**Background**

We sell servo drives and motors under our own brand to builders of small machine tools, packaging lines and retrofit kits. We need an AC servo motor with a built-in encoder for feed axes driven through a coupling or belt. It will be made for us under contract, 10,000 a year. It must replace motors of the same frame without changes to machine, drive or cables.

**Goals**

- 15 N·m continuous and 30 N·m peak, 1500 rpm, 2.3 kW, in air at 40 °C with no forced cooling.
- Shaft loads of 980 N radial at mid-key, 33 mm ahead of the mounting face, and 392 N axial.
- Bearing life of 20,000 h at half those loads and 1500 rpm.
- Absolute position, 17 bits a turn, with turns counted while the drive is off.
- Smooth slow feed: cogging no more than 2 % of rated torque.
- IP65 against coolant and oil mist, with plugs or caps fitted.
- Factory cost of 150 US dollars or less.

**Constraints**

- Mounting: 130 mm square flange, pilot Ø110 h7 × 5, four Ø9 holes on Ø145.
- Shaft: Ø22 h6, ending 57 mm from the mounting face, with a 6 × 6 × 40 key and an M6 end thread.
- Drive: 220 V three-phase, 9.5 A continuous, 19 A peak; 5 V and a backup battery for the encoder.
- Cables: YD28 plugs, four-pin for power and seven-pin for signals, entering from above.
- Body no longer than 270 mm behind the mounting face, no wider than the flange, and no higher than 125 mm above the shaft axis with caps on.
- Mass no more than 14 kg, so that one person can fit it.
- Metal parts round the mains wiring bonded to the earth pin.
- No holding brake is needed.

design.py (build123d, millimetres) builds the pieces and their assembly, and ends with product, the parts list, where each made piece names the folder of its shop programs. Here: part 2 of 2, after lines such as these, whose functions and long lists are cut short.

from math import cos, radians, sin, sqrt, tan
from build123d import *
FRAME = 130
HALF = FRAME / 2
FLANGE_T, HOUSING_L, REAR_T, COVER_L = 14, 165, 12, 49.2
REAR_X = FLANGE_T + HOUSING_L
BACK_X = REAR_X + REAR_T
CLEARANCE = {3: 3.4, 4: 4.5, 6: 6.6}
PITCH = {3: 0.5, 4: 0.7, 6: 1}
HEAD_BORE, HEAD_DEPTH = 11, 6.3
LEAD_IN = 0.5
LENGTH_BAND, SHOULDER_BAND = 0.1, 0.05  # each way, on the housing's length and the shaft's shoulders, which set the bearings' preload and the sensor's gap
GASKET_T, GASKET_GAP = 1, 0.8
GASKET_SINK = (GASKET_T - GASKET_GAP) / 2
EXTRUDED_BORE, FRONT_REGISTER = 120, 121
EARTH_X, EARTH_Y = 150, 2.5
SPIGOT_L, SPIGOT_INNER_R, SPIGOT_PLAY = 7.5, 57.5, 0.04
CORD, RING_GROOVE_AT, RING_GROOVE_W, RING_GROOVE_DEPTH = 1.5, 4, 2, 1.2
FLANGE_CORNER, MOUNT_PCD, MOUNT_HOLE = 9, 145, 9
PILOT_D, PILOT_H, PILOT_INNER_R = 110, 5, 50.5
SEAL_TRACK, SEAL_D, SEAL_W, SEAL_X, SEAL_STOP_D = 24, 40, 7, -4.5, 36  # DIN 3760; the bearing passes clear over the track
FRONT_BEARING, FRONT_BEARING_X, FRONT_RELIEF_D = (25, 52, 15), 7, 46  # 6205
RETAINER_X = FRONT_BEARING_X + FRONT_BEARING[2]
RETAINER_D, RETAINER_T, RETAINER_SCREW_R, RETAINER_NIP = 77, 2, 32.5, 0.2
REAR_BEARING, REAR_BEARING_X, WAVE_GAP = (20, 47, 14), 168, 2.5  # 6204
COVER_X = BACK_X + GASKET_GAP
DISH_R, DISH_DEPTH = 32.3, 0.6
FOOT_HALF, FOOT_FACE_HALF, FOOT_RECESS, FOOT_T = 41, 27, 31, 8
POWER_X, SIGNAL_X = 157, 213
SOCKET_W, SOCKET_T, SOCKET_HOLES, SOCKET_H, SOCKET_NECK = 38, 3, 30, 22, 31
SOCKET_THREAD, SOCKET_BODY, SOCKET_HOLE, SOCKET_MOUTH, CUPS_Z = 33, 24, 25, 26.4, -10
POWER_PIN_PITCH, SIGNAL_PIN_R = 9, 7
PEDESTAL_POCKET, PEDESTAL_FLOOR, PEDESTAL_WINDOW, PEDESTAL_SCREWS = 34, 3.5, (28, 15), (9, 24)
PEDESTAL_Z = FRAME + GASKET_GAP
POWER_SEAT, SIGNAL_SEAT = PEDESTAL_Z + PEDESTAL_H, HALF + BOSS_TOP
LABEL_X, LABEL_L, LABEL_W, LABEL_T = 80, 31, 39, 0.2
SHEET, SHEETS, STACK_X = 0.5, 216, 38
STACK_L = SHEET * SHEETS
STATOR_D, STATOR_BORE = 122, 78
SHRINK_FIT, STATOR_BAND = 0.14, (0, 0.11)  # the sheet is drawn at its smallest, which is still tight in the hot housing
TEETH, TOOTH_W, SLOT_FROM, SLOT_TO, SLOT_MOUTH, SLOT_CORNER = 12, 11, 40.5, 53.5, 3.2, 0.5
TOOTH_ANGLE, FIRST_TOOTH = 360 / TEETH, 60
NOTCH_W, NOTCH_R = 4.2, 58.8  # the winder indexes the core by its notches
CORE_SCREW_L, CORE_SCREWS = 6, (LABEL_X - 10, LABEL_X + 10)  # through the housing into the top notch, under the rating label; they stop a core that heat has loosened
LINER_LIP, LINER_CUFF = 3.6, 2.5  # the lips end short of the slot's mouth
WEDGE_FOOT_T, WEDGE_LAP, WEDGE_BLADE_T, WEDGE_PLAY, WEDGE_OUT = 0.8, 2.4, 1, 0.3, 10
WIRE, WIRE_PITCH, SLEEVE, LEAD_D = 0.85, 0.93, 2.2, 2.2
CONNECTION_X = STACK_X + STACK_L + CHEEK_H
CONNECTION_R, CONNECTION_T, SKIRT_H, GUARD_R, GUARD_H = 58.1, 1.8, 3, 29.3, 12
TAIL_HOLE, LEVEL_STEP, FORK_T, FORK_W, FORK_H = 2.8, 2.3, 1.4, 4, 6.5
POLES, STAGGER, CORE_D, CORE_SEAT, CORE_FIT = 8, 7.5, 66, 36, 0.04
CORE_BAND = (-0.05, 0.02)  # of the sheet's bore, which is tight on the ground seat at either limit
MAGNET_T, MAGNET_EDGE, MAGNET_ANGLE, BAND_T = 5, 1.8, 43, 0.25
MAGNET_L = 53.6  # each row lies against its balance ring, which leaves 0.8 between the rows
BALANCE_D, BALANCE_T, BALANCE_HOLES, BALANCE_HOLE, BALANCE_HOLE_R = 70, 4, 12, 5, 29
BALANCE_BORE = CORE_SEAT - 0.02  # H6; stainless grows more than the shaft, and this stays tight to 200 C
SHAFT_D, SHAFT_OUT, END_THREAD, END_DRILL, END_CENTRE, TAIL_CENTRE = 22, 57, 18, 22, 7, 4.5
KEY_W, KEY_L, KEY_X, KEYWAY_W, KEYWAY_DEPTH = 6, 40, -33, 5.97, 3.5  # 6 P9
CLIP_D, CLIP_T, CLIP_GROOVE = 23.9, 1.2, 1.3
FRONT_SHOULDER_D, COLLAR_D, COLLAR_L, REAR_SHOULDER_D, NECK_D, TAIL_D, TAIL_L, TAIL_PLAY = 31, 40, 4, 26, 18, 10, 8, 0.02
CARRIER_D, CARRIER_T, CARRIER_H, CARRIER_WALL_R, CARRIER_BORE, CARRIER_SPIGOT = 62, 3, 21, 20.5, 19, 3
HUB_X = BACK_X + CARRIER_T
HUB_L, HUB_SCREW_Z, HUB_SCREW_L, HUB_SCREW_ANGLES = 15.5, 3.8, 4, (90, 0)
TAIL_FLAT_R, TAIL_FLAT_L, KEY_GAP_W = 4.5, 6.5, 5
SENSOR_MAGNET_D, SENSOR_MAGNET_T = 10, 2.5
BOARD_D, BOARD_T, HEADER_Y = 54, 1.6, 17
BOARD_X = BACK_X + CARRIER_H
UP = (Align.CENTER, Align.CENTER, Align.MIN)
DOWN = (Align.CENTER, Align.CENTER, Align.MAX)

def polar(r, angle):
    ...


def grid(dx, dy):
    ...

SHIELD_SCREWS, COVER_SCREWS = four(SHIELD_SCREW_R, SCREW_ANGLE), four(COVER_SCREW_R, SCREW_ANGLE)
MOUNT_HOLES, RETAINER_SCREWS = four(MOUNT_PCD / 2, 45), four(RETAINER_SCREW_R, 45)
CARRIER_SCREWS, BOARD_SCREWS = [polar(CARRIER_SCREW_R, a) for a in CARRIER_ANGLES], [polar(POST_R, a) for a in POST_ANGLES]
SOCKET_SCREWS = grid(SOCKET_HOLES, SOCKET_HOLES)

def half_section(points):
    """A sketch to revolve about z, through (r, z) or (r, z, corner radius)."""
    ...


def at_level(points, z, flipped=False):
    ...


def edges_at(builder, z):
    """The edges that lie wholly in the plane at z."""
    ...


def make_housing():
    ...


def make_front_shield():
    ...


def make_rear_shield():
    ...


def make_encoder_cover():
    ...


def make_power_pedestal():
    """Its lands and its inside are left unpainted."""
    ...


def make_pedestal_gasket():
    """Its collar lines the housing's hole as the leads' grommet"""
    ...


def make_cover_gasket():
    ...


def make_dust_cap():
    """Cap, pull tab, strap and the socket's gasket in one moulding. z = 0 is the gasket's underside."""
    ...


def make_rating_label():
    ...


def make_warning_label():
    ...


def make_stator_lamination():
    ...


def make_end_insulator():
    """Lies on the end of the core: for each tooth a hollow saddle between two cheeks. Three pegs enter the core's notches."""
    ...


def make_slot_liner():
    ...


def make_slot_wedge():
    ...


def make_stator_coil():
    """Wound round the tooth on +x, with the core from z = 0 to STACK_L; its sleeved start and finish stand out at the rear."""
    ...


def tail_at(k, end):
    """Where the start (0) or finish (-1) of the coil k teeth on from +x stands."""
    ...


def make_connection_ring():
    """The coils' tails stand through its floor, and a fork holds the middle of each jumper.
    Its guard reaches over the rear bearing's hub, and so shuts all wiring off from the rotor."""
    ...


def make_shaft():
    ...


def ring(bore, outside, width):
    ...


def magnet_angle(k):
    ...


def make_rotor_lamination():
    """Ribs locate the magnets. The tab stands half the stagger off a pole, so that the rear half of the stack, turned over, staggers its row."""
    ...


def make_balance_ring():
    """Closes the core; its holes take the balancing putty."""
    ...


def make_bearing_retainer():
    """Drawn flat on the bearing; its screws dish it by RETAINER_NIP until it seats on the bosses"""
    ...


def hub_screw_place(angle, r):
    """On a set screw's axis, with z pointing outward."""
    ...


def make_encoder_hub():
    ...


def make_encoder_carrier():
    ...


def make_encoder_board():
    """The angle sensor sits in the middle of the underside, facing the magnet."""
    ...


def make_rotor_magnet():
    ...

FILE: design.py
def make_magnet_band():
    """The tape spans from crown to crown of the magnets, and is drawn round"""
    return ring(CORE_D + 2 * MAGNET_T, CORE_D + 2 * (MAGNET_T + BAND_T), STACK_L)


def make_encoder_magnet():
    with BuildPart() as magnet:
        Cylinder(SENSOR_MAGNET_D / 2, SENSOR_MAGNET_T, align=UP)
        chamfer(magnet.edges().filter_by(GeomType.CIRCLE), 0.3)
    return magnet.part


def bearing_ring(bore, outside, width, inner):
    r, rim, middle = bore / 2, outside / 2, width / 2
    land = r + 0.32 * (rim - r) + (0 if inner else 0.05)
    track = [(land, middle + 3), (land - 1.3, middle + 1.2), (land - 1.3, middle - 1.2), (land, middle - 3)]
    if inner:
        section = [(r, 0, 1), (r, width, 1), (land, width), *track, (land, 0)]
    else:
        section = [(rim, 0, 1), (rim, width, 1), (rim - 3.5, width), (rim - 3.5, width - 0.3), (land, width - 0.3), *track, (land, 0.3), (rim - 3.5, 0.3), (rim - 3.5, 0)]
    with BuildPart() as race:
        revolve(half_section(section), Axis.Z)
    return race.part


def make_circlip():
    with BuildPart() as clip:
        with BuildSketch():
            with Locations((0, -0.6)):
                Circle(CLIP_D / 2 + 2.4)
            with Locations((0, CLIP_D / 2 + 1.6)):
                RectangleRounded(11, 5.4, 1.8)
                Rectangle(2, 8, mode=Mode.SUBTRACT)
                with GridLocations(6.4, 0, 2, 1):
                    Circle(1, mode=Mode.SUBTRACT)
            Circle(CLIP_D / 2, mode=Mode.SUBTRACT)
        extrude(amount=CLIP_T)
    return clip.part


def make_wave_washer():
    """Four waves, 3.5 high when free and 110 N in the gap; drawn 0.2 higher than the gap"""
    strip = 0.5
    rise = (WAVE_GAP + 0.2 - strip) / 2
    rims = [Edge.make_spline([(*polar(r, a), rise - 0.1 + rise * cos(radians(4 * a))) for a in range(0, 360, 9)], periodic=True) for r in (20, 23)]
    with BuildPart() as washer:
        add(Solid.extrude(Face.make_surface_from_curves(*rims), (0, 0, strip)))
    return washer.part


def make_shaft_seal():
    """The lip faces the drive end, and is drawn 0.15 into the shaft."""
    r, shaft = SEAL_D / 2 + 0.1, SEAL_TRACK / 2
    with BuildPart() as seal:
        revolve(half_section([
            (r, 0), (r, SEAL_W - 0.8), (r - 0.5, SEAL_W), (shaft + 0.8, SEAL_W), (shaft + 0.8, 4), (shaft - 0.15, 2), (shaft + 0.8, 0.8),
            (shaft + 2.6, 0.8), (shaft + 2.6, 3), (shaft + 2, 3.6), (shaft + 2, SEAL_W - 1.6), (r - 1.6, SEAL_W - 1.6), (r - 1.6, 0)]), Axis.Z)
    return seal.part


def o_ring(outside):
    with BuildPart() as seal:
        Torus((outside - CORD) / 2, CORD / 2)
    return seal.part


def make_key():
    with BuildPart() as key:
        with BuildSketch():
            SlotOverall(KEY_L, KEY_W)
        extrude(amount=KEY_W)
        chamfer(edges_at(key, 0) + edges_at(key, KEY_W), 0.3)
    return key.part


def socket(pins, pin_d):
    """YD28 flange socket; z = 0 is the flange's underside, and the solder cups hang below it. Shell, insulator and pins are one solid"""
    r, thread_from, tips = SOCKET_THREAD / 2, 8, 18.3
    crests = [p for k in range(9) for p in ((r - 0.7, thread_from + 1.5 * k), (r, thread_from + 1.5 * k + 0.5), (r, thread_from + 1.5 * k + 1))]
    with BuildPart() as shell:
        with BuildSketch():
            RectangleRounded(SOCKET_W, SOCKET_W, 3)
            with Locations(SOCKET_SCREWS):
                Circle(CLEARANCE[3] / 2, mode=Mode.SUBTRACT)
        extrude(amount=SOCKET_T)
        revolve(half_section([
            (0, -6), (SOCKET_BODY / 2 - LEAD_IN, -6), (SOCKET_BODY / 2, -5.5), (SOCKET_BODY / 2, 0), (SOCKET_NECK / 2, 0), (SOCKET_NECK / 2, thread_from),
            *crests, (r - 1, SOCKET_H), (r - 2.5, SOCKET_H), (r - 2.5, 6), (0, 6)]), Axis.Z)
        with Locations((r - 2.8, 0, 6)):
            Box(2, 2.5, 14, align=UP)
        with Locations(at_level(pins, CUPS_Z)):
            Cylinder(pin_d / 2, tips - CUPS_Z, align=UP)
            Cylinder(pin_d / 2 + 0.4, 5, align=UP)
        fillet(edges_at(shell, tips), pin_d / 3)
    return shell.part


POWER_PINS = grid(POWER_PIN_PITCH, POWER_PIN_PITCH)
SIGNAL_PINS = [(0, 0), *[polar(SIGNAL_PIN_R, 15 + 60 * k) for k in range(6)]]
HEADER, PLUG_TOP, LATCH_TOP, HEADER_PITCH = (10.75, 4.25, 4.2), 7.3, 3, 1.25  # JST GH, 6 ways


def make_encoder_header():
    with BuildPart() as header:
        Box(*HEADER, align=UP)
        with Locations((0, 0.4, 1.2)):
            Box(8.8, 2.4, HEADER[2], align=UP, mode=Mode.SUBTRACT)
        with Locations((0, -1.1, 1.2)):
            Box(3, 0.8, HEADER[2], align=UP, mode=Mode.SUBTRACT)
            Box(3, 3, LATCH_TOP - 1.1, align=UP, mode=Mode.SUBTRACT)
    return header.part


def make_encoder_plug():
    """The barb of its latch catches in the header's window."""
    with BuildPart() as plug:
        with Locations((0, 0.4, 1.2)):
            Box(8.7, 2.3, PLUG_TOP - 1.2, align=UP)
        with BuildSketch(Plane.YZ):
            Polygon((0, 1.2), (0, 1.7), (-1.2, 1.7), (-1.2, PLUG_TOP), (-1.5, PLUG_TOP), (-1.5, LATCH_TOP), (-1.85, LATCH_TOP), (-1.5, 2), (-1.5, 1.2), align=None)
        extrude(amount=1.4, both=True)
    return plug.part


LUG_T, LUG_BEND_AT, LUG_RISE, LUG_L, LOCK_WASHER_T = 0.8, 5, 45, 7.5, 0.5
LUG_BEND = Pos(LUG_BEND_AT, 0) * Rot(0, -LUG_RISE, 0)
LUG_MOUTH = LUG_BEND * Location((LUG_L, 0, 1.8), (0, 90, 0))
LUG_PLACE = Location((EARTH_X, EARTH_Y, FRAME + LOCK_WASHER_T), (0, 0, -90))


def make_earth_washer():
    """DIN 6797 A 4.3, pressed flat; its teeth bite into lug and housing."""
    with BuildPart() as washer:
        add(ring(4.3, 8, LOCK_WASHER_T))
        with PolarLocations(4, 8):
            Box(2, 1.2, 2, mode=Mode.SUBTRACT)
    return washer.part


def make_earth_lug():
    with BuildPart() as lug:
        with BuildSketch():
            Circle(4)
            Rectangle(LUG_BEND_AT, 3, align=(Align.MIN, Align.CENTER))
            Circle(2.15, mode=Mode.SUBTRACT)
        extrude(amount=LUG_T)
        with Locations(LUG_BEND):
            Box(LUG_L - 4, 3, LUG_T, align=(Align.MIN, Align.CENTER, Align.MIN))
        with Locations(LUG_MOUTH):
            Cylinder(1.7, 5, align=DOWN)
    return lug.part


def shank_line(d, length):
    return [(0, -length), (0.38 * d, -length), (d / 2, 0.12 * d - length), (d / 2, 0)]


def socket_screw(d, length, head, key):
    """ISO 4762, or ISO 4026 where there is no head."""
    top = d if head else 0
    with BuildPart() as screw:
        revolve(half_section([*shank_line(d, length), *([(head / 2, 0), (head / 2, 0.9 * d), (0.45 * head, d)] if head else []), (0, top)]), Axis.Z)
        with BuildSketch(Plane.XY.offset(top)):
            RegularPolygon(key / 2, 6, major_radius=False)
        extrude(amount=-0.55 * d, mode=Mode.SUBTRACT)
    return screw.part


def washer_screw(d, length, toothed=False):
    """Cross-recessed pan head screw with captive spring and plain washers, or with a toothed one; z = 0 is the washer's underside."""
    washer, plain, spring, head, high = {3: (7, 0.5, 0.7, 5.6, 2.3), 4: (8, 0.8, 0.8, 7, 2.8)}[d]
    neck = LOCK_WASHER_T if toothed else plain + spring
    washers = [(d, 0), (d, neck)] if toothed else [(washer / 2, 0), (washer / 2, plain), (head / 2 - 0.3, plain), (head / 2 - 0.3, neck)]
    top = neck + high
    with BuildPart() as screw:
        revolve(half_section([*shank_line(d, length - neck), *washers, (head / 2, neck), (head / 2, top, high / 2), (0, top)]), Axis.Z)
        if toothed:
            with PolarLocations(d, 8):
                Box(1.6, 0.9, neck, align=UP, mode=Mode.SUBTRACT)
        for plane in (Plane.XZ, Plane.YZ):
            with BuildSketch(plane):
                Polygon((-d / 2, top), (-d / 8, top - 0.7 * high), (d / 8, top - 0.7 * high), (d / 2, top), align=None)
            extrude(amount=d / 8, both=True, mode=Mode.SUBTRACT)
    return screw.part


# ---------------------------------------------------------------- places and wiring


def on_axis(x, turn=0, at=(0, 0), flipped=False):
    """Puts a piece's z along the shaft at x."""
    return Location(Plane.YZ.offset(x)) * Pos(at[0], at[1] + HALF) * Rot(0, 0, turn) * Rot(180 * flipped, 0, 0)


def rounded_path(corners, radius):
    """For each inner corner of a polyline: the start, the middle and the end of its bend."""
    bends = []
    for a, b, c in zip(corners, corners[1:], corners[2:]):
        before, after = (b - a).normalized(), (c - b).normalized()
        half = radians(before.get_angle(after)) / 2
        bends.append((b - before * radius * tan(half), b + (after - before).normalized() * radius * (1 / cos(half) - 1), b + after * radius * tan(half)))
    return bends


def wire(d, colour, corners):
    """A lead through corners in the product, bent at a little over three diameters."""
    corners = [Vector(p) for p in corners]
    ways = [(b - a).normalized() for a, b in zip(corners, corners[1:])]
    through = [(corners[0], ways[0])]
    for (start, middle, end), before, after in zip(rounded_path(corners, 3.2 * d), ways, ways[1:]):
        through += [(start, before), (middle, (before + after).normalized()), (end, after)]
    through.append((corners[-1], ways[-1]))
    return {"d": d, "finish": f"{colour} plastic", "through": [["frame", list(p), list(way)] for p, way in through]}


def round_shaft(x, r, angle):
    y, z = polar(r, angle)
    return Vector(x, y, z + HALF)


def coil_angle(k):
    return FIRST_TOOTH + TOOTH_ANGLE * k


def rotor_sheet_place(k):
    turned_over = k >= SHEETS // 2
    return on_axis(STACK_X + SHEET * (k + turned_over), 180 * turned_over, flipped=turned_over)


def magnet_place(k):
    return on_axis(STACK_X + k // POLES * (STACK_L - MAGNET_L), magnet_angle(k))


def coil_tail(k, end, level):
    """The joint on coil k's start (0) or finish (-1), so many wires above the connection ring's floor."""
    x = CONNECTION_X + CONNECTION_T + LEVEL_STEP * (level + 0.5)
    return (on_axis(x, FIRST_TOOTH) * Pos(tail_at(k, end))).position


def jumper(k):
    """Straight through its fork, from coil k's finish to the start of the next coil of its phase; each phase has a level of its own."""
    return wire(SLEEVE, "#e8dfc0", [coil_tail(k, -1, k % 3), coil_tail(k + 3, 0, k % 3)])


def star_link(k):
    """On the ring's floor, from coil k's finish to its neighbour's."""
    a, b = coil_tail(k, -1, 0), coil_tail(k + 1, -1, 0)
    return wire(SLEEVE, "#e8dfc0", [a, round_shaft(a.X, 48, coil_angle(k) + 26), b])


def power_cup(pin):
    x, y = POWER_PINS[pin]
    return Vector(POWER_X + x, y, POWER_SEAT + GASKET_GAP + CUPS_Z)


def phase_lead(colour, k, level, y, turn_r):
    """From a socket pin down through the grommet at y, and from turn_r to the start of coil k. It is cut to length, and has no slack."""
    cup, tail = power_cup(k + 1), coil_tail(k, 0, level)
    knee = cup - Vector(0, 0, 3.2)
    return wire(LEAD_D, colour, [cup, knee, (tail.X, y, knee.Z - (tail.X - cup.X) - 1), (tail.X, y, HALF + turn_r), tail])


def earth_lead():
    """From the lug on the housing to socket pin 1. Its loop stays in the pedestal, and lets the socket lift for soldering."""
    cup, (mouth, out) = power_cup(0), [(LUG_PLACE * LUG_MOUTH * Pos(0, 0, reach)).position for reach in (0, LUG_L)]
    far = POWER_X + SOCKET_BODY / 2 + 1
    return wire(LEAD_D, "#9bc53d", [mouth, out, (far, out.Y, out.Z), (far, cup.Y, out.Z), cup])


def power_leads():
    return [phase_lead("red", 0, 3, 1.3, 45), phase_lead("white", 1, 1, -1, 57.5), phase_lead("black", 2, 3, -1.3, 45), earth_lead()]


def encoder_harness():
    """Six wires from the board's plug to the signal socket. Their loop lets the cover stand off while a finger works the plug."""
    cups = sorted(SIGNAL_PINS[1:], key=lambda p: p[1])
    x, z, top = BOARD_X + BOARD_T + PLUG_TOP, HALF + HEADER_Y + 0.4, SIGNAL_SEAT + GASKET_GAP + CUPS_Z
    leads = []
    for k, (colour, (dx, dy)) in enumerate(zip(("red", "black", "blue", "purple", "brown", "grey"), cups)):
        y, down, up, low = HEADER_PITCH * (k - 2.5), x + 4.5, x + 12.5, HALF - 22
        loop = [(down, y, z), (down, y, low), (up, y, low), (up, dy, z + 11)]
        leads.append(wire(1, colour, [(x, y, z), *loop, (SIGNAL_X + dx, dy, top - 8), (SIGNAL_X + dx, dy, top)]))
    return leads


def names(piece, count, first=1):
    return [f"{piece}-{k}" for k in range(first, first + count)]


def put(copies, way, travel):
    return {"put": [copies] if isinstance(copies, str) else copies, "from": list(way), "travel": travel}


def male_thread(d, length):
    return [{"male": True, "d": d, "pitch": PITCH[d], "from": [0, 0, 0], "to": [0, 0, -length]}]


if __name__ == "__main__":
    stator_lamination, rotor_lamination = make_stator_lamination(), make_rotor_lamination()
    insulator, liner, coil, magnet = make_end_insulator(), make_slot_liner(), make_stator_coil(), make_rotor_magnet()
    wedge, balance_ring, dust_cap = make_slot_wedge(), make_balance_ring(), make_dust_cap()
    shield_screw, small_screw, short_screw, cover_screw = socket_screw(6, 20, 10, 5), washer_screw(3, 10), washer_screw(4, 10), washer_screw(4, 16)
    toothed_screw, hub_screw, board_screw = washer_screw(3, 10, True), socket_screw(3, HUB_SCREW_L, None, 1.5), washer_screw(3, 8)
    core_screw = socket_screw(3, CORE_SCREW_L, None, 1.5)
    seats = [(POWER_X, POWER_SEAT), (SIGNAL_X, SIGNAL_SEAT)]
    flange_holes = [Location((x + dx, dy, z + GASKET_GAP + SOCKET_T)) for x, z in seats for dx, dy in SOCKET_SCREWS]
    bonding_hole = flange_holes.pop(1)  # this screw's toothed washer bites through the paint, and earths the power socket's shell
    cord_at = RING_GROOVE_AT + RING_GROOVE_W / 2

    assembly = Compound(children=[
        on_axis(FLANGE_T) * make_housing(),  # Housing-1
        on_axis(0) * make_front_shield(),  # Front shield-1
        on_axis(REAR_X) * make_rear_shield(),  # Rear shield-1
        on_axis(COVER_X) * make_encoder_cover(),  # Encoder cover-1
        on_axis(BACK_X - GASKET_SINK) * make_cover_gasket(),  # Cover gasket-1
        Location((POWER_X, 0, PEDESTAL_Z)) * make_power_pedestal(),  # Power pedestal-1
        Location((POWER_X, 0, FRAME - GASKET_SINK)) * make_pedestal_gasket(),  # Pedestal gasket-1
        Location((POWER_X, 0, POWER_SEAT + GASKET_GAP)) * socket(POWER_PINS, 3),  # Power socket-1
        Location((SIGNAL_X, 0, SIGNAL_SEAT + GASKET_GAP)) * socket(SIGNAL_PINS, 1.5),  # Signal socket-1
        *[Location((x, 0, z - GASKET_SINK)) * dust_cap for x, z in seats],  # Dust cap
        Location((LABEL_X, 0, FRAME)) * make_rating_label(),  # Rating label-1
        on_axis(COVER_X + COVER_L - DISH_DEPTH) * make_warning_label(),  # Warning label-1
        *[on_axis(HEAD_DEPTH, at=p, flipped=True) * shield_screw for p in SHIELD_SCREWS],  # Shield screw
        *[on_axis(BACK_X - HEAD_DEPTH, at=p) * shield_screw for p in SHIELD_SCREWS],  # Shield screw
        *[on_axis(COVER_X + FOOT_T, at=p) * cover_screw for p in COVER_SCREWS],  # Cover screw
        *[place * small_screw for place in flange_holes],  # Socket screw
        bonding_hole * toothed_screw,  # Socket bonding screw-1
        on_axis(0) * make_shaft(),  # Shaft-1
        Location((KEY_X, 0, HALF + SHAFT_D / 2 - KEYWAY_DEPTH)) * make_key(),  # Key-1
        on_axis(SEAL_X) * make_shaft_seal(),  # Shaft seal-1
        *[Location((POWER_X + dx, dy, PEDESTAL_Z + PEDESTAL_FLOOR)) * toothed_screw for dx, dy in grid(*PEDESTAL_SCREWS)],  # Pedestal screw
        *[on_axis(STACK_X + SHEET * k) * stator_lamination for k in range(SHEETS)],  # Stator lamination
        *[Location((x, 0, HALF + NOTCH_R + CORE_SCREW_L)) * core_screw for x in CORE_SCREWS],  # Core screw
        on_axis(STACK_X, flipped=True) * insulator,  # End insulator-1
        on_axis(STACK_X + STACK_L) * insulator,  # End insulator-2
        *[on_axis(STACK_X - LINER_CUFF, coil_angle(k + 0.5)) * liner for k in range(TEETH)],  # Slot liner
        *[on_axis(STACK_X, coil_angle(k)) * coil for k in range(TEETH)],  # Stator coil
        *[on_axis(STACK_X - WEDGE_OUT, coil_angle(k + 0.5)) * wedge for k in range(TEETH)],  # Slot wedge
        on_axis(CONNECTION_X) * make_connection_ring(),  # Connection ring-1
        *[rotor_sheet_place(k) * rotor_lamination for k in range(SHEETS)],  # Rotor lamination
        *[on_axis(x) * balance_ring for x in (STACK_X - BALANCE_T, STACK_X + STACK_L)],  # Balance ring
        *[magnet_place(k) * magnet for k in range(0, 2 * POLES, 2)],  # Rotor magnet north
        *[magnet_place(k) * magnet for k in range(1, 2 * POLES, 2)],  # Rotor magnet south
        on_axis(STACK_X) * make_magnet_band(),  # Magnet band-1
        on_axis(FRONT_BEARING_X) * bearing_ring(*FRONT_BEARING, True),  # Front bearing inner ring-1
        on_axis(FRONT_BEARING_X) * bearing_ring(*FRONT_BEARING, False),  # Front bearing outer ring-1
        on_axis(REAR_BEARING_X) * bearing_ring(*REAR_BEARING, True),  # Rear bearing inner ring-1
        on_axis(REAR_BEARING_X) * bearing_ring(*REAR_BEARING, False),  # Rear bearing outer ring-1
        on_axis(FRONT_BEARING_X - CLIP_T) * make_circlip(),  # Circlip-1
        on_axis(RETAINER_X) * make_bearing_retainer(),  # Bearing retainer-1
        *[on_axis(RETAINER_X + RETAINER_T, at=p) * short_screw for p in RETAINER_SCREWS],  # Retainer screw
        on_axis(REAR_BEARING_X + REAR_BEARING[2]) * make_wave_washer(),  # Wave washer-1
        on_axis(FLANGE_T + cord_at) * o_ring(FRONT_REGISTER),  # Front O-ring-1
        on_axis(REAR_X - cord_at) * o_ring(STATOR_D),  # Rear O-ring-1
        Location((EARTH_X, EARTH_Y, FRAME)) * make_earth_washer(),  # Earth lock washer-1
        LUG_PLACE * make_earth_lug(),  # Earth lug-1
        LUG_PLACE * Pos(0, 0, LUG_T) * short_screw,  # Earth screw-1
        on_axis(HUB_X) * make_encoder_hub(),  # Encoder hub-1
        on_axis(HUB_X + HUB_L - SENSOR_MAGNET_T) * make_encoder_magnet(),  # Encoder magnet-1
        *[on_axis(HUB_X) * hub_screw_place(angle, r + HUB_SCREW_L) * hub_screw for angle, r in zip(HUB_SCREW_ANGLES, (TAIL_FLAT_R, (TAIL_D - TAIL_PLAY) / 2))],  # Hub screw
        on_axis(BACK_X) * make_encoder_carrier(),  # Encoder carrier-1
        *[on_axis(BACK_X + CARRIER_T, at=p) * small_screw for p in CARRIER_SCREWS],  # Carrier screw
        on_axis(BOARD_X) * make_encoder_board(),  # Encoder board-1
        *[on_axis(BOARD_X + BOARD_T, at=p) * board_screw for p in BOARD_SCREWS],  # Board screw
        on_axis(BOARD_X + BOARD_T, at=(0, HEADER_Y)) * make_encoder_header(),  # Encoder header-1
        on_axis(BOARD_X + BOARD_T, at=(0, HEADER_Y)) * make_encoder_plug(),  # Encoder plug-1
    ])

    FRONT, REAR, ABOVE = (-1, 0, 0), (1, 0, 0), (0, 0, 1)
    stator_sheets, rotor_sheets = names("Stator lamination", SHEETS), names("Rotor lamination", SHEETS)
    liners, coils, wedges = names("Slot liner", TEETH), names("Stator coil", TEETH), names("Slot wedge", TEETH)
    magnets = [copy for pair in zip(names("Rotor magnet north", POLES), names("Rotor magnet south", POLES)) for copy in pair]
    paint = "#1b1b1d paint"
    m3_screw = {"bought": "pan head screw M3x10 with captive spring and plain washers, GB 9074.4", "finish": "zinc steel", "material": "steel", "threads": male_thread(3, 8.8)}
    m4_screw = {"bought": "pan head screw M4x10 with captive spring and plain washers, GB 9074.8", "finish": "zinc steel", "material": "steel", "threads": male_thread(4, 8.4)}
    m3_toothed = {**m3_screw, "bought": "pan head screw M3x10 with captive toothed lock washer, GB 9074.2", "threads": male_thread(3, 10 - LOCK_WASHER_T)}
    arc_magnet, neodymium = f"NdFeB arc magnet N38SH, {MAGNET_L} x 25.5 x {MAGNET_T}, nickel plated", {"material": "NdFeB", "finish": "nickel"}

    product = {
        "name": "AC servo motor with encoder, 130 mm frame",
        "yearly": 10000,
        "pieces": {
            "Housing": {"folder": "housing", "material": "aluminium 6063-T6", "finish": paint},
            "Front shield": {"folder": "front_shield", "material": "aluminium A380", "finish": paint},
            "Rear shield": {"folder": "rear_shield", "material": "aluminium A380", "finish": paint},
            "Encoder cover": {"folder": "encoder_cover", "material": "aluminium A380", "finish": paint},
            "Power pedestal": {"folder": "power_pedestal", "material": "aluminium A380", "finish": paint},
            "Cover gasket": {"folder": "cover_gasket", "material": "rubber NBR", "finish": "black rubber"},
            "Pedestal gasket": {"folder": "pedestal_gasket", "material": "rubber NBR", "finish": "black rubber"},
            "Dust cap": {"folder": "dust_cap", "material": "rubber NBR", "finish": "black rubber"},
            "Rating label": {"folder": "rating_label", "material": "PET", "finish": "white plastic"},
            "Warning label": {"folder": "warning_label", "material": "PET", "finish": "white plastic"},
            "Stator lamination": {"folder": "stator_lamination", "material": "electrical steel M400-50A", "finish": "steel"},
            "End insulator": {"folder": "end_insulator", "material": "PA6-GF30 V0", "finish": "#d8c990 plastic"},
            "Slot liner": {"folder": "slot_liner", "material": "PPSU", "finish": "#ece8dc plastic"},
            "Slot wedge": {"folder": "slot_wedge", "material": "PBT-GF30 V0", "finish": "#d8c990 plastic"},
            "Connection ring": {"folder": "connection_ring", "material": "PA6-GF30 V0", "finish": "#d8c990 plastic"},
            # Only the wire is bought: the maker winds each coil on its tooth
            "Stator coil": {"bought": "enamelled copper winding wire 0.85, two strands of 8.6 m", "material": "copper", "finish": "copper", "grams": 87},
            "Shaft": {"folder": "shaft", "material": "steel C45", "finish": "steel"},
            "Rotor lamination": {"folder": "rotor_lamination", "material": "electrical steel M400-50A", "finish": "steel"},
            "Balance ring": {"folder": "balance_ring", "material": "stainless steel 304", "finish": "stainless steel"},
            "Bearing retainer": {"folder": "bearing_retainer", "material": "steel DC01", "finish": "zinc steel"},
            "Encoder hub": {"folder": "encoder_hub", "material": "aluminium 6061-T6", "finish": "aluminium"},
            "Encoder carrier": {"folder": "encoder_carrier", "material": "aluminium A380", "finish": "aluminium"},
            "Encoder board": {"folder": "encoder_board", "material": "FR4", "finish": "green plastic"},
            # The two kinds take turns round the rotor, and like poles follow each other along it
            "Rotor magnet north": {"bought": f"{arc_magnet}, magnetised north outward, marked red", **neodymium, "grams": 42},
            "Rotor magnet south": {"bought": f"{arc_magnet}, magnetised south outward", **neodymium, "grams": 42},
            "Magnet band": {"bought": "glass fibre banding tape with epoxy, 0.25 thick", "material": "glass fibre and epoxy", "finish": "#cfd6a8 plastic", "grams": 12},
            "Encoder magnet": {"bought": "NdFeB disc magnet N35SH, 10 x 2.5, diametral", **neodymium, "grams": 1.5},
            # Both bearings are sealed, and greased for life
            "Front bearing inner ring": {"bought": "BEARING 6205"},
            "Front bearing outer ring": {"bought": "BEARING 6205"},
            "Rear bearing inner ring": {"bought": "BEARING 6204"},
            "Rear bearing outer ring": {"bought": "BEARING 6204"},
            "Circlip": {"bought": "circlip DIN 471 25 x 1.2", "material": "spring steel", "finish": "blackened steel", "flexible": True},
            "Wave washer": {"bought": "bearing preload wave washer 46 x 40 x 0.5, 4 waves, free height 3.5", "material": "spring steel", "finish": "blackened steel", "flexible": True},
            "Key": {"bought": "parallel key DIN 6885 A 6 x 6 x 40", "material": "steel C45", "finish": "steel"},
            "Shaft seal": {"bought": "radial shaft seal DIN 3760 24 x 40 x 7", "material": "rubber NBR", "finish": "black rubber", "grams": 9},
            "Front O-ring": {"bought": "ORING 118x1.5"},
            "Rear O-ring": {"bought": "ORING 119x1.5"},
            "Power socket": {"bought": "flange socket connector YD28J4Z, 4 pins, 500 V 25 A", "material": "zinc", "finish": paint, "grams": 60},
            "Signal socket": {"bought": "flange socket connector YD28J7Z, 7 pins, 10 A", "material": "zinc", "finish": paint, "grams": 55},
            "Encoder header": {"bought": "board header JST BM06B-GHS-TBT, 6 pins, 1 A", "material": "PA6", "finish": "#e9e2cc plastic"},
            "Encoder plug": {"bought": "keyed plug JST GHR-06V-S, 6 pins, 1 A", "material": "PA6", "finish": "white plastic"},
            "Earth lug": {"bought": "ring terminal M4 for 1.5 mm2, angled 45 degrees", "material": "copper", "finish": "tin"},
            "Earth lock washer": {"bought": "toothed lock washer DIN 6797 A 4.3", "material": "spring steel", "finish": "zinc steel"},
            # Shield screws and set screws have no washer, and go in with thread locker
            "Shield screw": {"bought": "ISO4762 M6x20", "finish": "zinc steel"},
            "Hub screw": {"bought": "ISO4026 M3x4"},
            "Core screw": {"bought": "ISO4026 M3x6"},
            "Cover screw": {**m4_screw, "bought": m4_screw["bought"].replace("M4x10", "M4x16"), "threads": male_thread(4, 14.4)},
            "Retainer screw": m4_screw,
            "Earth screw": m4_screw,
            "Socket screw": m3_screw,
            "Socket bonding screw": m3_toothed,
            "Pedestal screw": m3_toothed,
            "Carrier screw": m3_screw,
            "Board screw": {**m3_screw, "bought": m3_screw["bought"].replace("M3x10", "M3x8"), "threads": male_thread(3, 6.8)},
        },
        "bodies": {
            "frame": ["Housing-1"],
            "rotor": ["Shaft-1", "Key-1", "Circlip-1", *rotor_sheets, *magnets, "Magnet band-1", "Balance ring-1", "Balance ring-2",
                      "Front bearing inner ring-1", "Rear bearing inner ring-1", "Encoder hub-1", "Encoder magnet-1", "Hub screw-1", "Hub screw-2"],
        },
        "joins": [
            # The sheets of both cores are bonded by their baking varnish
            *[[a, b, "glue"] for sheets in (stator_sheets, rotor_sheets) for a, b in zip(sheets, sheets[1:])],
            [stator_sheets[0], "Housing-1", "press"],  # the housing is shrunk at 180 C over every sheet, not the first alone
            # The impregnation, a solvent-free epoxy, bonds insulators, liners, coils, wedges, connection ring and jumpers to the core and to each other wherever they touch
            ["End insulator-1", stator_sheets[0], "glue"],
            ["End insulator-2", stator_sheets[-1], "glue"],
            *[[copy, "End insulator-1", "glue"] for copy in liners + coils],
            *[[copy, liner, "glue"] for copy, liner in zip(wedges, liners)],
            ["Connection ring-1", "End insulator-2", "glue"],
            # Core and balance rings go on at 200 C, the core under a press, and the rear bearing at 90 C
            *[[copy, "Shaft-1", "press"] for copy in (*rotor_sheets, "Balance ring-1", "Balance ring-2", "Front bearing inner ring-1", "Rear bearing inner ring-1", "Key-1")],
            # Each magnet is glued along its whole length, not to one sheet
            *[[copy, rotor_sheets[SHEETS // 4 + k // POLES * SHEETS // 2], "glue"] for k, copy in enumerate(magnets)],
            *[["Magnet band-1", copy, "glue"] for copy in magnets],
            ["Shaft seal-1", "Front shield-1", "press"],
            ["Encoder magnet-1", "Encoder hub-1", "glue"],
            ["Encoder header-1", "Encoder board-1", "solder"],
            ["Encoder plug-1", "Encoder header-1", "snap"],
            ["Rating label-1", "Housing-1", "glue"],
            ["Warning label-1", "Encoder cover-1", "glue"],
        ],
        "joints": [{"name": "shaft", "type": "hinge", "on": "frame", "moves": "rotor", "at": [0, 0, HALF], "axis": [1, 0, 0]}],
        # All twelve coils and sixteen magnets drive: 114 V at 1000 rpm, and 1.7 N m an ampere when warm
        "drives": [{"joint": "shaft", "by": ["Stator coil-1", magnets[0]], "rated": 15, "peak": 30, "speed": 9000, "brake": False}],
        "tools": [{"on": "Shaft-1", "at": [KEY_X, 0, HALF], "payload_kg": 100}],  # no mass is carried: this is the rated radial load of 980 N
        # Supply, from the servo drive, which also holds the stop circuit; there is no brake and no fan:
        #   220 V three-phase, 9.5 A rated and 19 A peak: power socket pins 2, 3, 4 (25 A), leads of 1.5 mm2 to coils 1, 2, 3,
        #     jumpers through every third coil, and the star point on coils 10, 11, 12.
        #   Earth: power socket pin 1, 1.5 mm2 to the lug on the housing; screws with toothed washers bond the pedestal and the socket's shell to it.
        #   5 V, 0.1 A, and a 3.6 V battery for the turn count: signal socket, harness, plug, encoder board. RS-485 returns the angle.
        #     The socket's middle pin takes the cable's screen, which is earthed at the drive.
        "cables": [*power_leads(), *[jumper(k) for k in range(TEETH - 3)], star_link(TEETH - 3), star_link(TEETH - 2), *encoder_harness()],
        "order": [
            {"put": stator_sheets[:1]},
            *[put(sheet, REAR, 1) for sheet in stator_sheets[1:]],  # the sheets of both cores stack under the die, and are baked in a press
            put(liners, REAR, 115),  # each is pinched at its lips to enter, and springs back against the slot's walls
            put("End insulator-1", FRONT, 4),
            put("End insulator-2", REAR, 4),
            {"put": coils, "in_place": "wound"},
            put(wedges, FRONT, 130),
            put("Connection ring-1", REAR, 16),  # jumpers and star links are soldered on, and the whole is varnished
            put("Housing-1", FRONT, 155),
            put(names("Core screw", 2), ABOVE, 15),  # turned in lightly to the notch's floor; the thread locker also seals them
            put("Pedestal gasket-1", ABOVE, 10),
            put("Power pedestal-1", ABOVE, 10),
            put(names("Pedestal screw", 4), ABOVE, 35),

            put("Earth lock washer-1", ABOVE, 30),
            put("Earth lug-1", ABOVE, 30),
            put("Earth screw-1", ABOVE, 35),
            put("Dust cap-1", ABOVE, 10),  # only the gasket is laid here; each cap hangs aside on its strap until the socket is screwed down
            # The power socket comes with its phase leads on. They drop through the grommet, and are soldered to the coils' tails from the open rear end
            put("Power socket-1", ABOVE, 40),
            put([*names("Socket screw", 3), "Socket bonding screw-1"], ABOVE, 35),
            {"group": "rotor in its shield", "steps": [
                {"put": ["Front shield-1"]},
                put(["Front bearing outer ring-1", "Front bearing inner ring-1"], REAR, 20),
                put("Bearing retainer-1", REAR, 10),
                put(names("Retainer screw", 4), REAR, 15),
                put("Front O-ring-1", REAR, 15),
                {"group": "rotor", "steps": [
                    {"put": ["Balance ring-1"]},
                    *[put(sheet, REAR, 1) for sheet in rotor_sheets],
                    put("Shaft-1", FRONT, 170),
                    put("Balance ring-2", REAR, 60),
                    *[put(copy, (0, *polar(1, magnet_angle(k))), 12) for k, copy in enumerate(magnets)],
                    {"put": ["Magnet band-1"], "in_place": "wound"},
                    put(["Rear bearing inner ring-1", "Rear bearing outer ring-1"], REAR, 40),
                ]},
                put("@rotor", REAR, 90),  # a sleeve through the seal's bore backs the bearing's inner ring
                put("Circlip-1", FRONT, 70),
            ]},
            put("@rotor in its shield", FRONT, 200),  # held between centres against the magnets' pull
            put(names("Shield screw", 4), FRONT, 30),
            {"group": "rear end", "steps": [
                {"put": ["Rear shield-1"]},
                put(["Wave washer-1", "Rear O-ring-1"], FRONT, 25),
            ]},
            put("@rear end", REAR, 45),
            put(names("Shield screw", 4, 5), REAR, 30),
            put("Encoder hub-1", REAR, 25),
            put("Encoder magnet-1", REAR, 10),
            *[put(copy, (0, *polar(1, angle)), 10) for copy, angle in zip(names("Hub screw", 2), HUB_SCREW_ANGLES)],
            put("Encoder carrier-1", REAR, 30),
            put(names("Carrier screw", 3), REAR, 30),
            {"group": "board", "steps": [{"put": ["Encoder board-1"]}, put("Encoder header-1", REAR, 5)]},
            put("@board", REAR, 10),
            put(names("Board screw", 3), REAR, 15),
            put("Cover gasket-1", REAR, 35),
            # The signal socket comes with its harness soldered on; the plug goes through the socket's hole
            {"group": "cover", "steps": [
                {"put": ["Encoder cover-1"]},
                put("Dust cap-2", ABOVE, 20),
                put("Signal socket-1", ABOVE, 40),
                put(names("Socket screw", 4, 4), ABOVE, 35),
            ]},
            put("Encoder plug-1", REAR, 10),  # the encoder's offset to the poles is then stored on the board
            put("@cover", REAR, 40),
            put(names("Cover screw", 4), REAR, 60),
            put("Shaft seal-1", FRONT, 65),
            put("Key-1", ABOVE, 10),
            put("Rating label-1", ABOVE, 5),
            put("Warning label-1", REAR, 5),
        ],
        "show": [
            {"move": {"shaft": 90}, "seconds": 0.7},
            {"move": {"shaft": 180}, "seconds": 0.7},
            {"move": {"shaft": -90}, "seconds": 1.1},
            {"move": {"shaft": 1080}, "seconds": 3.5, "steady": True},
        ],
        "tolerances": {
            # The stator's seat and the front register are M7, and bored in one pass
            "Housing": {"general": "ISO 2768-mK", "datums": [[0, HALF - 2, 0], [0, 0, HOUSING_L / 2]],
                        "features": [*[{"at": [0, d / 2, z], "size": [-0.04, 0]} for d, z in ((STATOR_D, HOUSING_L / 2), (FRONT_REGISTER, SPIGOT_L))],
                                     {"at": [0, HALF - 2, HOUSING_L], "place": LENGTH_BAND}]},
            "Stator lamination": {"features": [{"at": [*polar((STATOR_D + SHRINK_FIT) / 2, TOOTH_ANGLE / 2), SHEET / 2], "size": list(STATOR_BAND)}]},
            "Rotor lamination": {"features": [{"at": [0, -CORE_SEAT / 2, SHEET / 2], "size": list(CORE_BAND)}]},
            # The circlip's face and both bearing shoulders are measured from the shoulder of the encoder's hub
            "Shaft": {"datums": [[0, TAIL_D / 2 + 1, HUB_X], [0, -CORE_SEAT / 2, STACK_X]],
                      "features": [{"at": [0, -SHAFT_D / 2, KEY_X], "size": "h6"},
                                   {"at": [0, (CLIP_D + FRONT_BEARING[0]) / 4, FRONT_BEARING_X - CLIP_GROOVE], "place": SHOULDER_BAND},
                                   {"at": [0, FRONT_SHOULDER_D / 2 - 1, RETAINER_X], "place": SHOULDER_BAND},
                                   {"at": [0, REAR_SHOULDER_D / 2 - 1, REAR_BEARING_X], "place": SHOULDER_BAND}]},
            "Front shield": {"features": [{"at": [0, PILOT_D / 2, -PILOT_H / 2], "size": "h7"},
                                          {"at": [0, (FRONT_REGISTER - SPIGOT_PLAY) / 2, FLANGE_T + RING_GROOVE_AT / 2], "size": "h7"}]},
            "Rear shield": {"features": [{"at": [0, (STATOR_D - SPIGOT_PLAY) / 2, -RING_GROOVE_AT / 2], "size": "h7"}]},
            "Balance ring": {"features": [{"at": [BALANCE_BORE / 2, 0, BALANCE_T / 2], "size": "H6"}]},
        },
        "carries": [{"on": ["Shaft-1"], "newtons": 980}, {"on": ["Shaft-1"], "newtons": 392, "way": list(REAR)}],
        "stands": False,
        "mounted": ["Front shield-1"],
        "spec": {
            "size": [298, 130, 177], "grams": 12600, "volts": 220, "watts": 2300, "ip": 65, "rpm": 1500,
            "mates": [["Front shield-1", f"PCD {MOUNT_PCD}"], ["Shaft-1", "M6"]],
            "loads": [{"on": "Shaft-1", "newtons": 980, "way": [0, 0, -1], "at": [KEY_X, 0, HALF]}, {"joint": "shaft", "newton_metres": 30}],
        },
    }
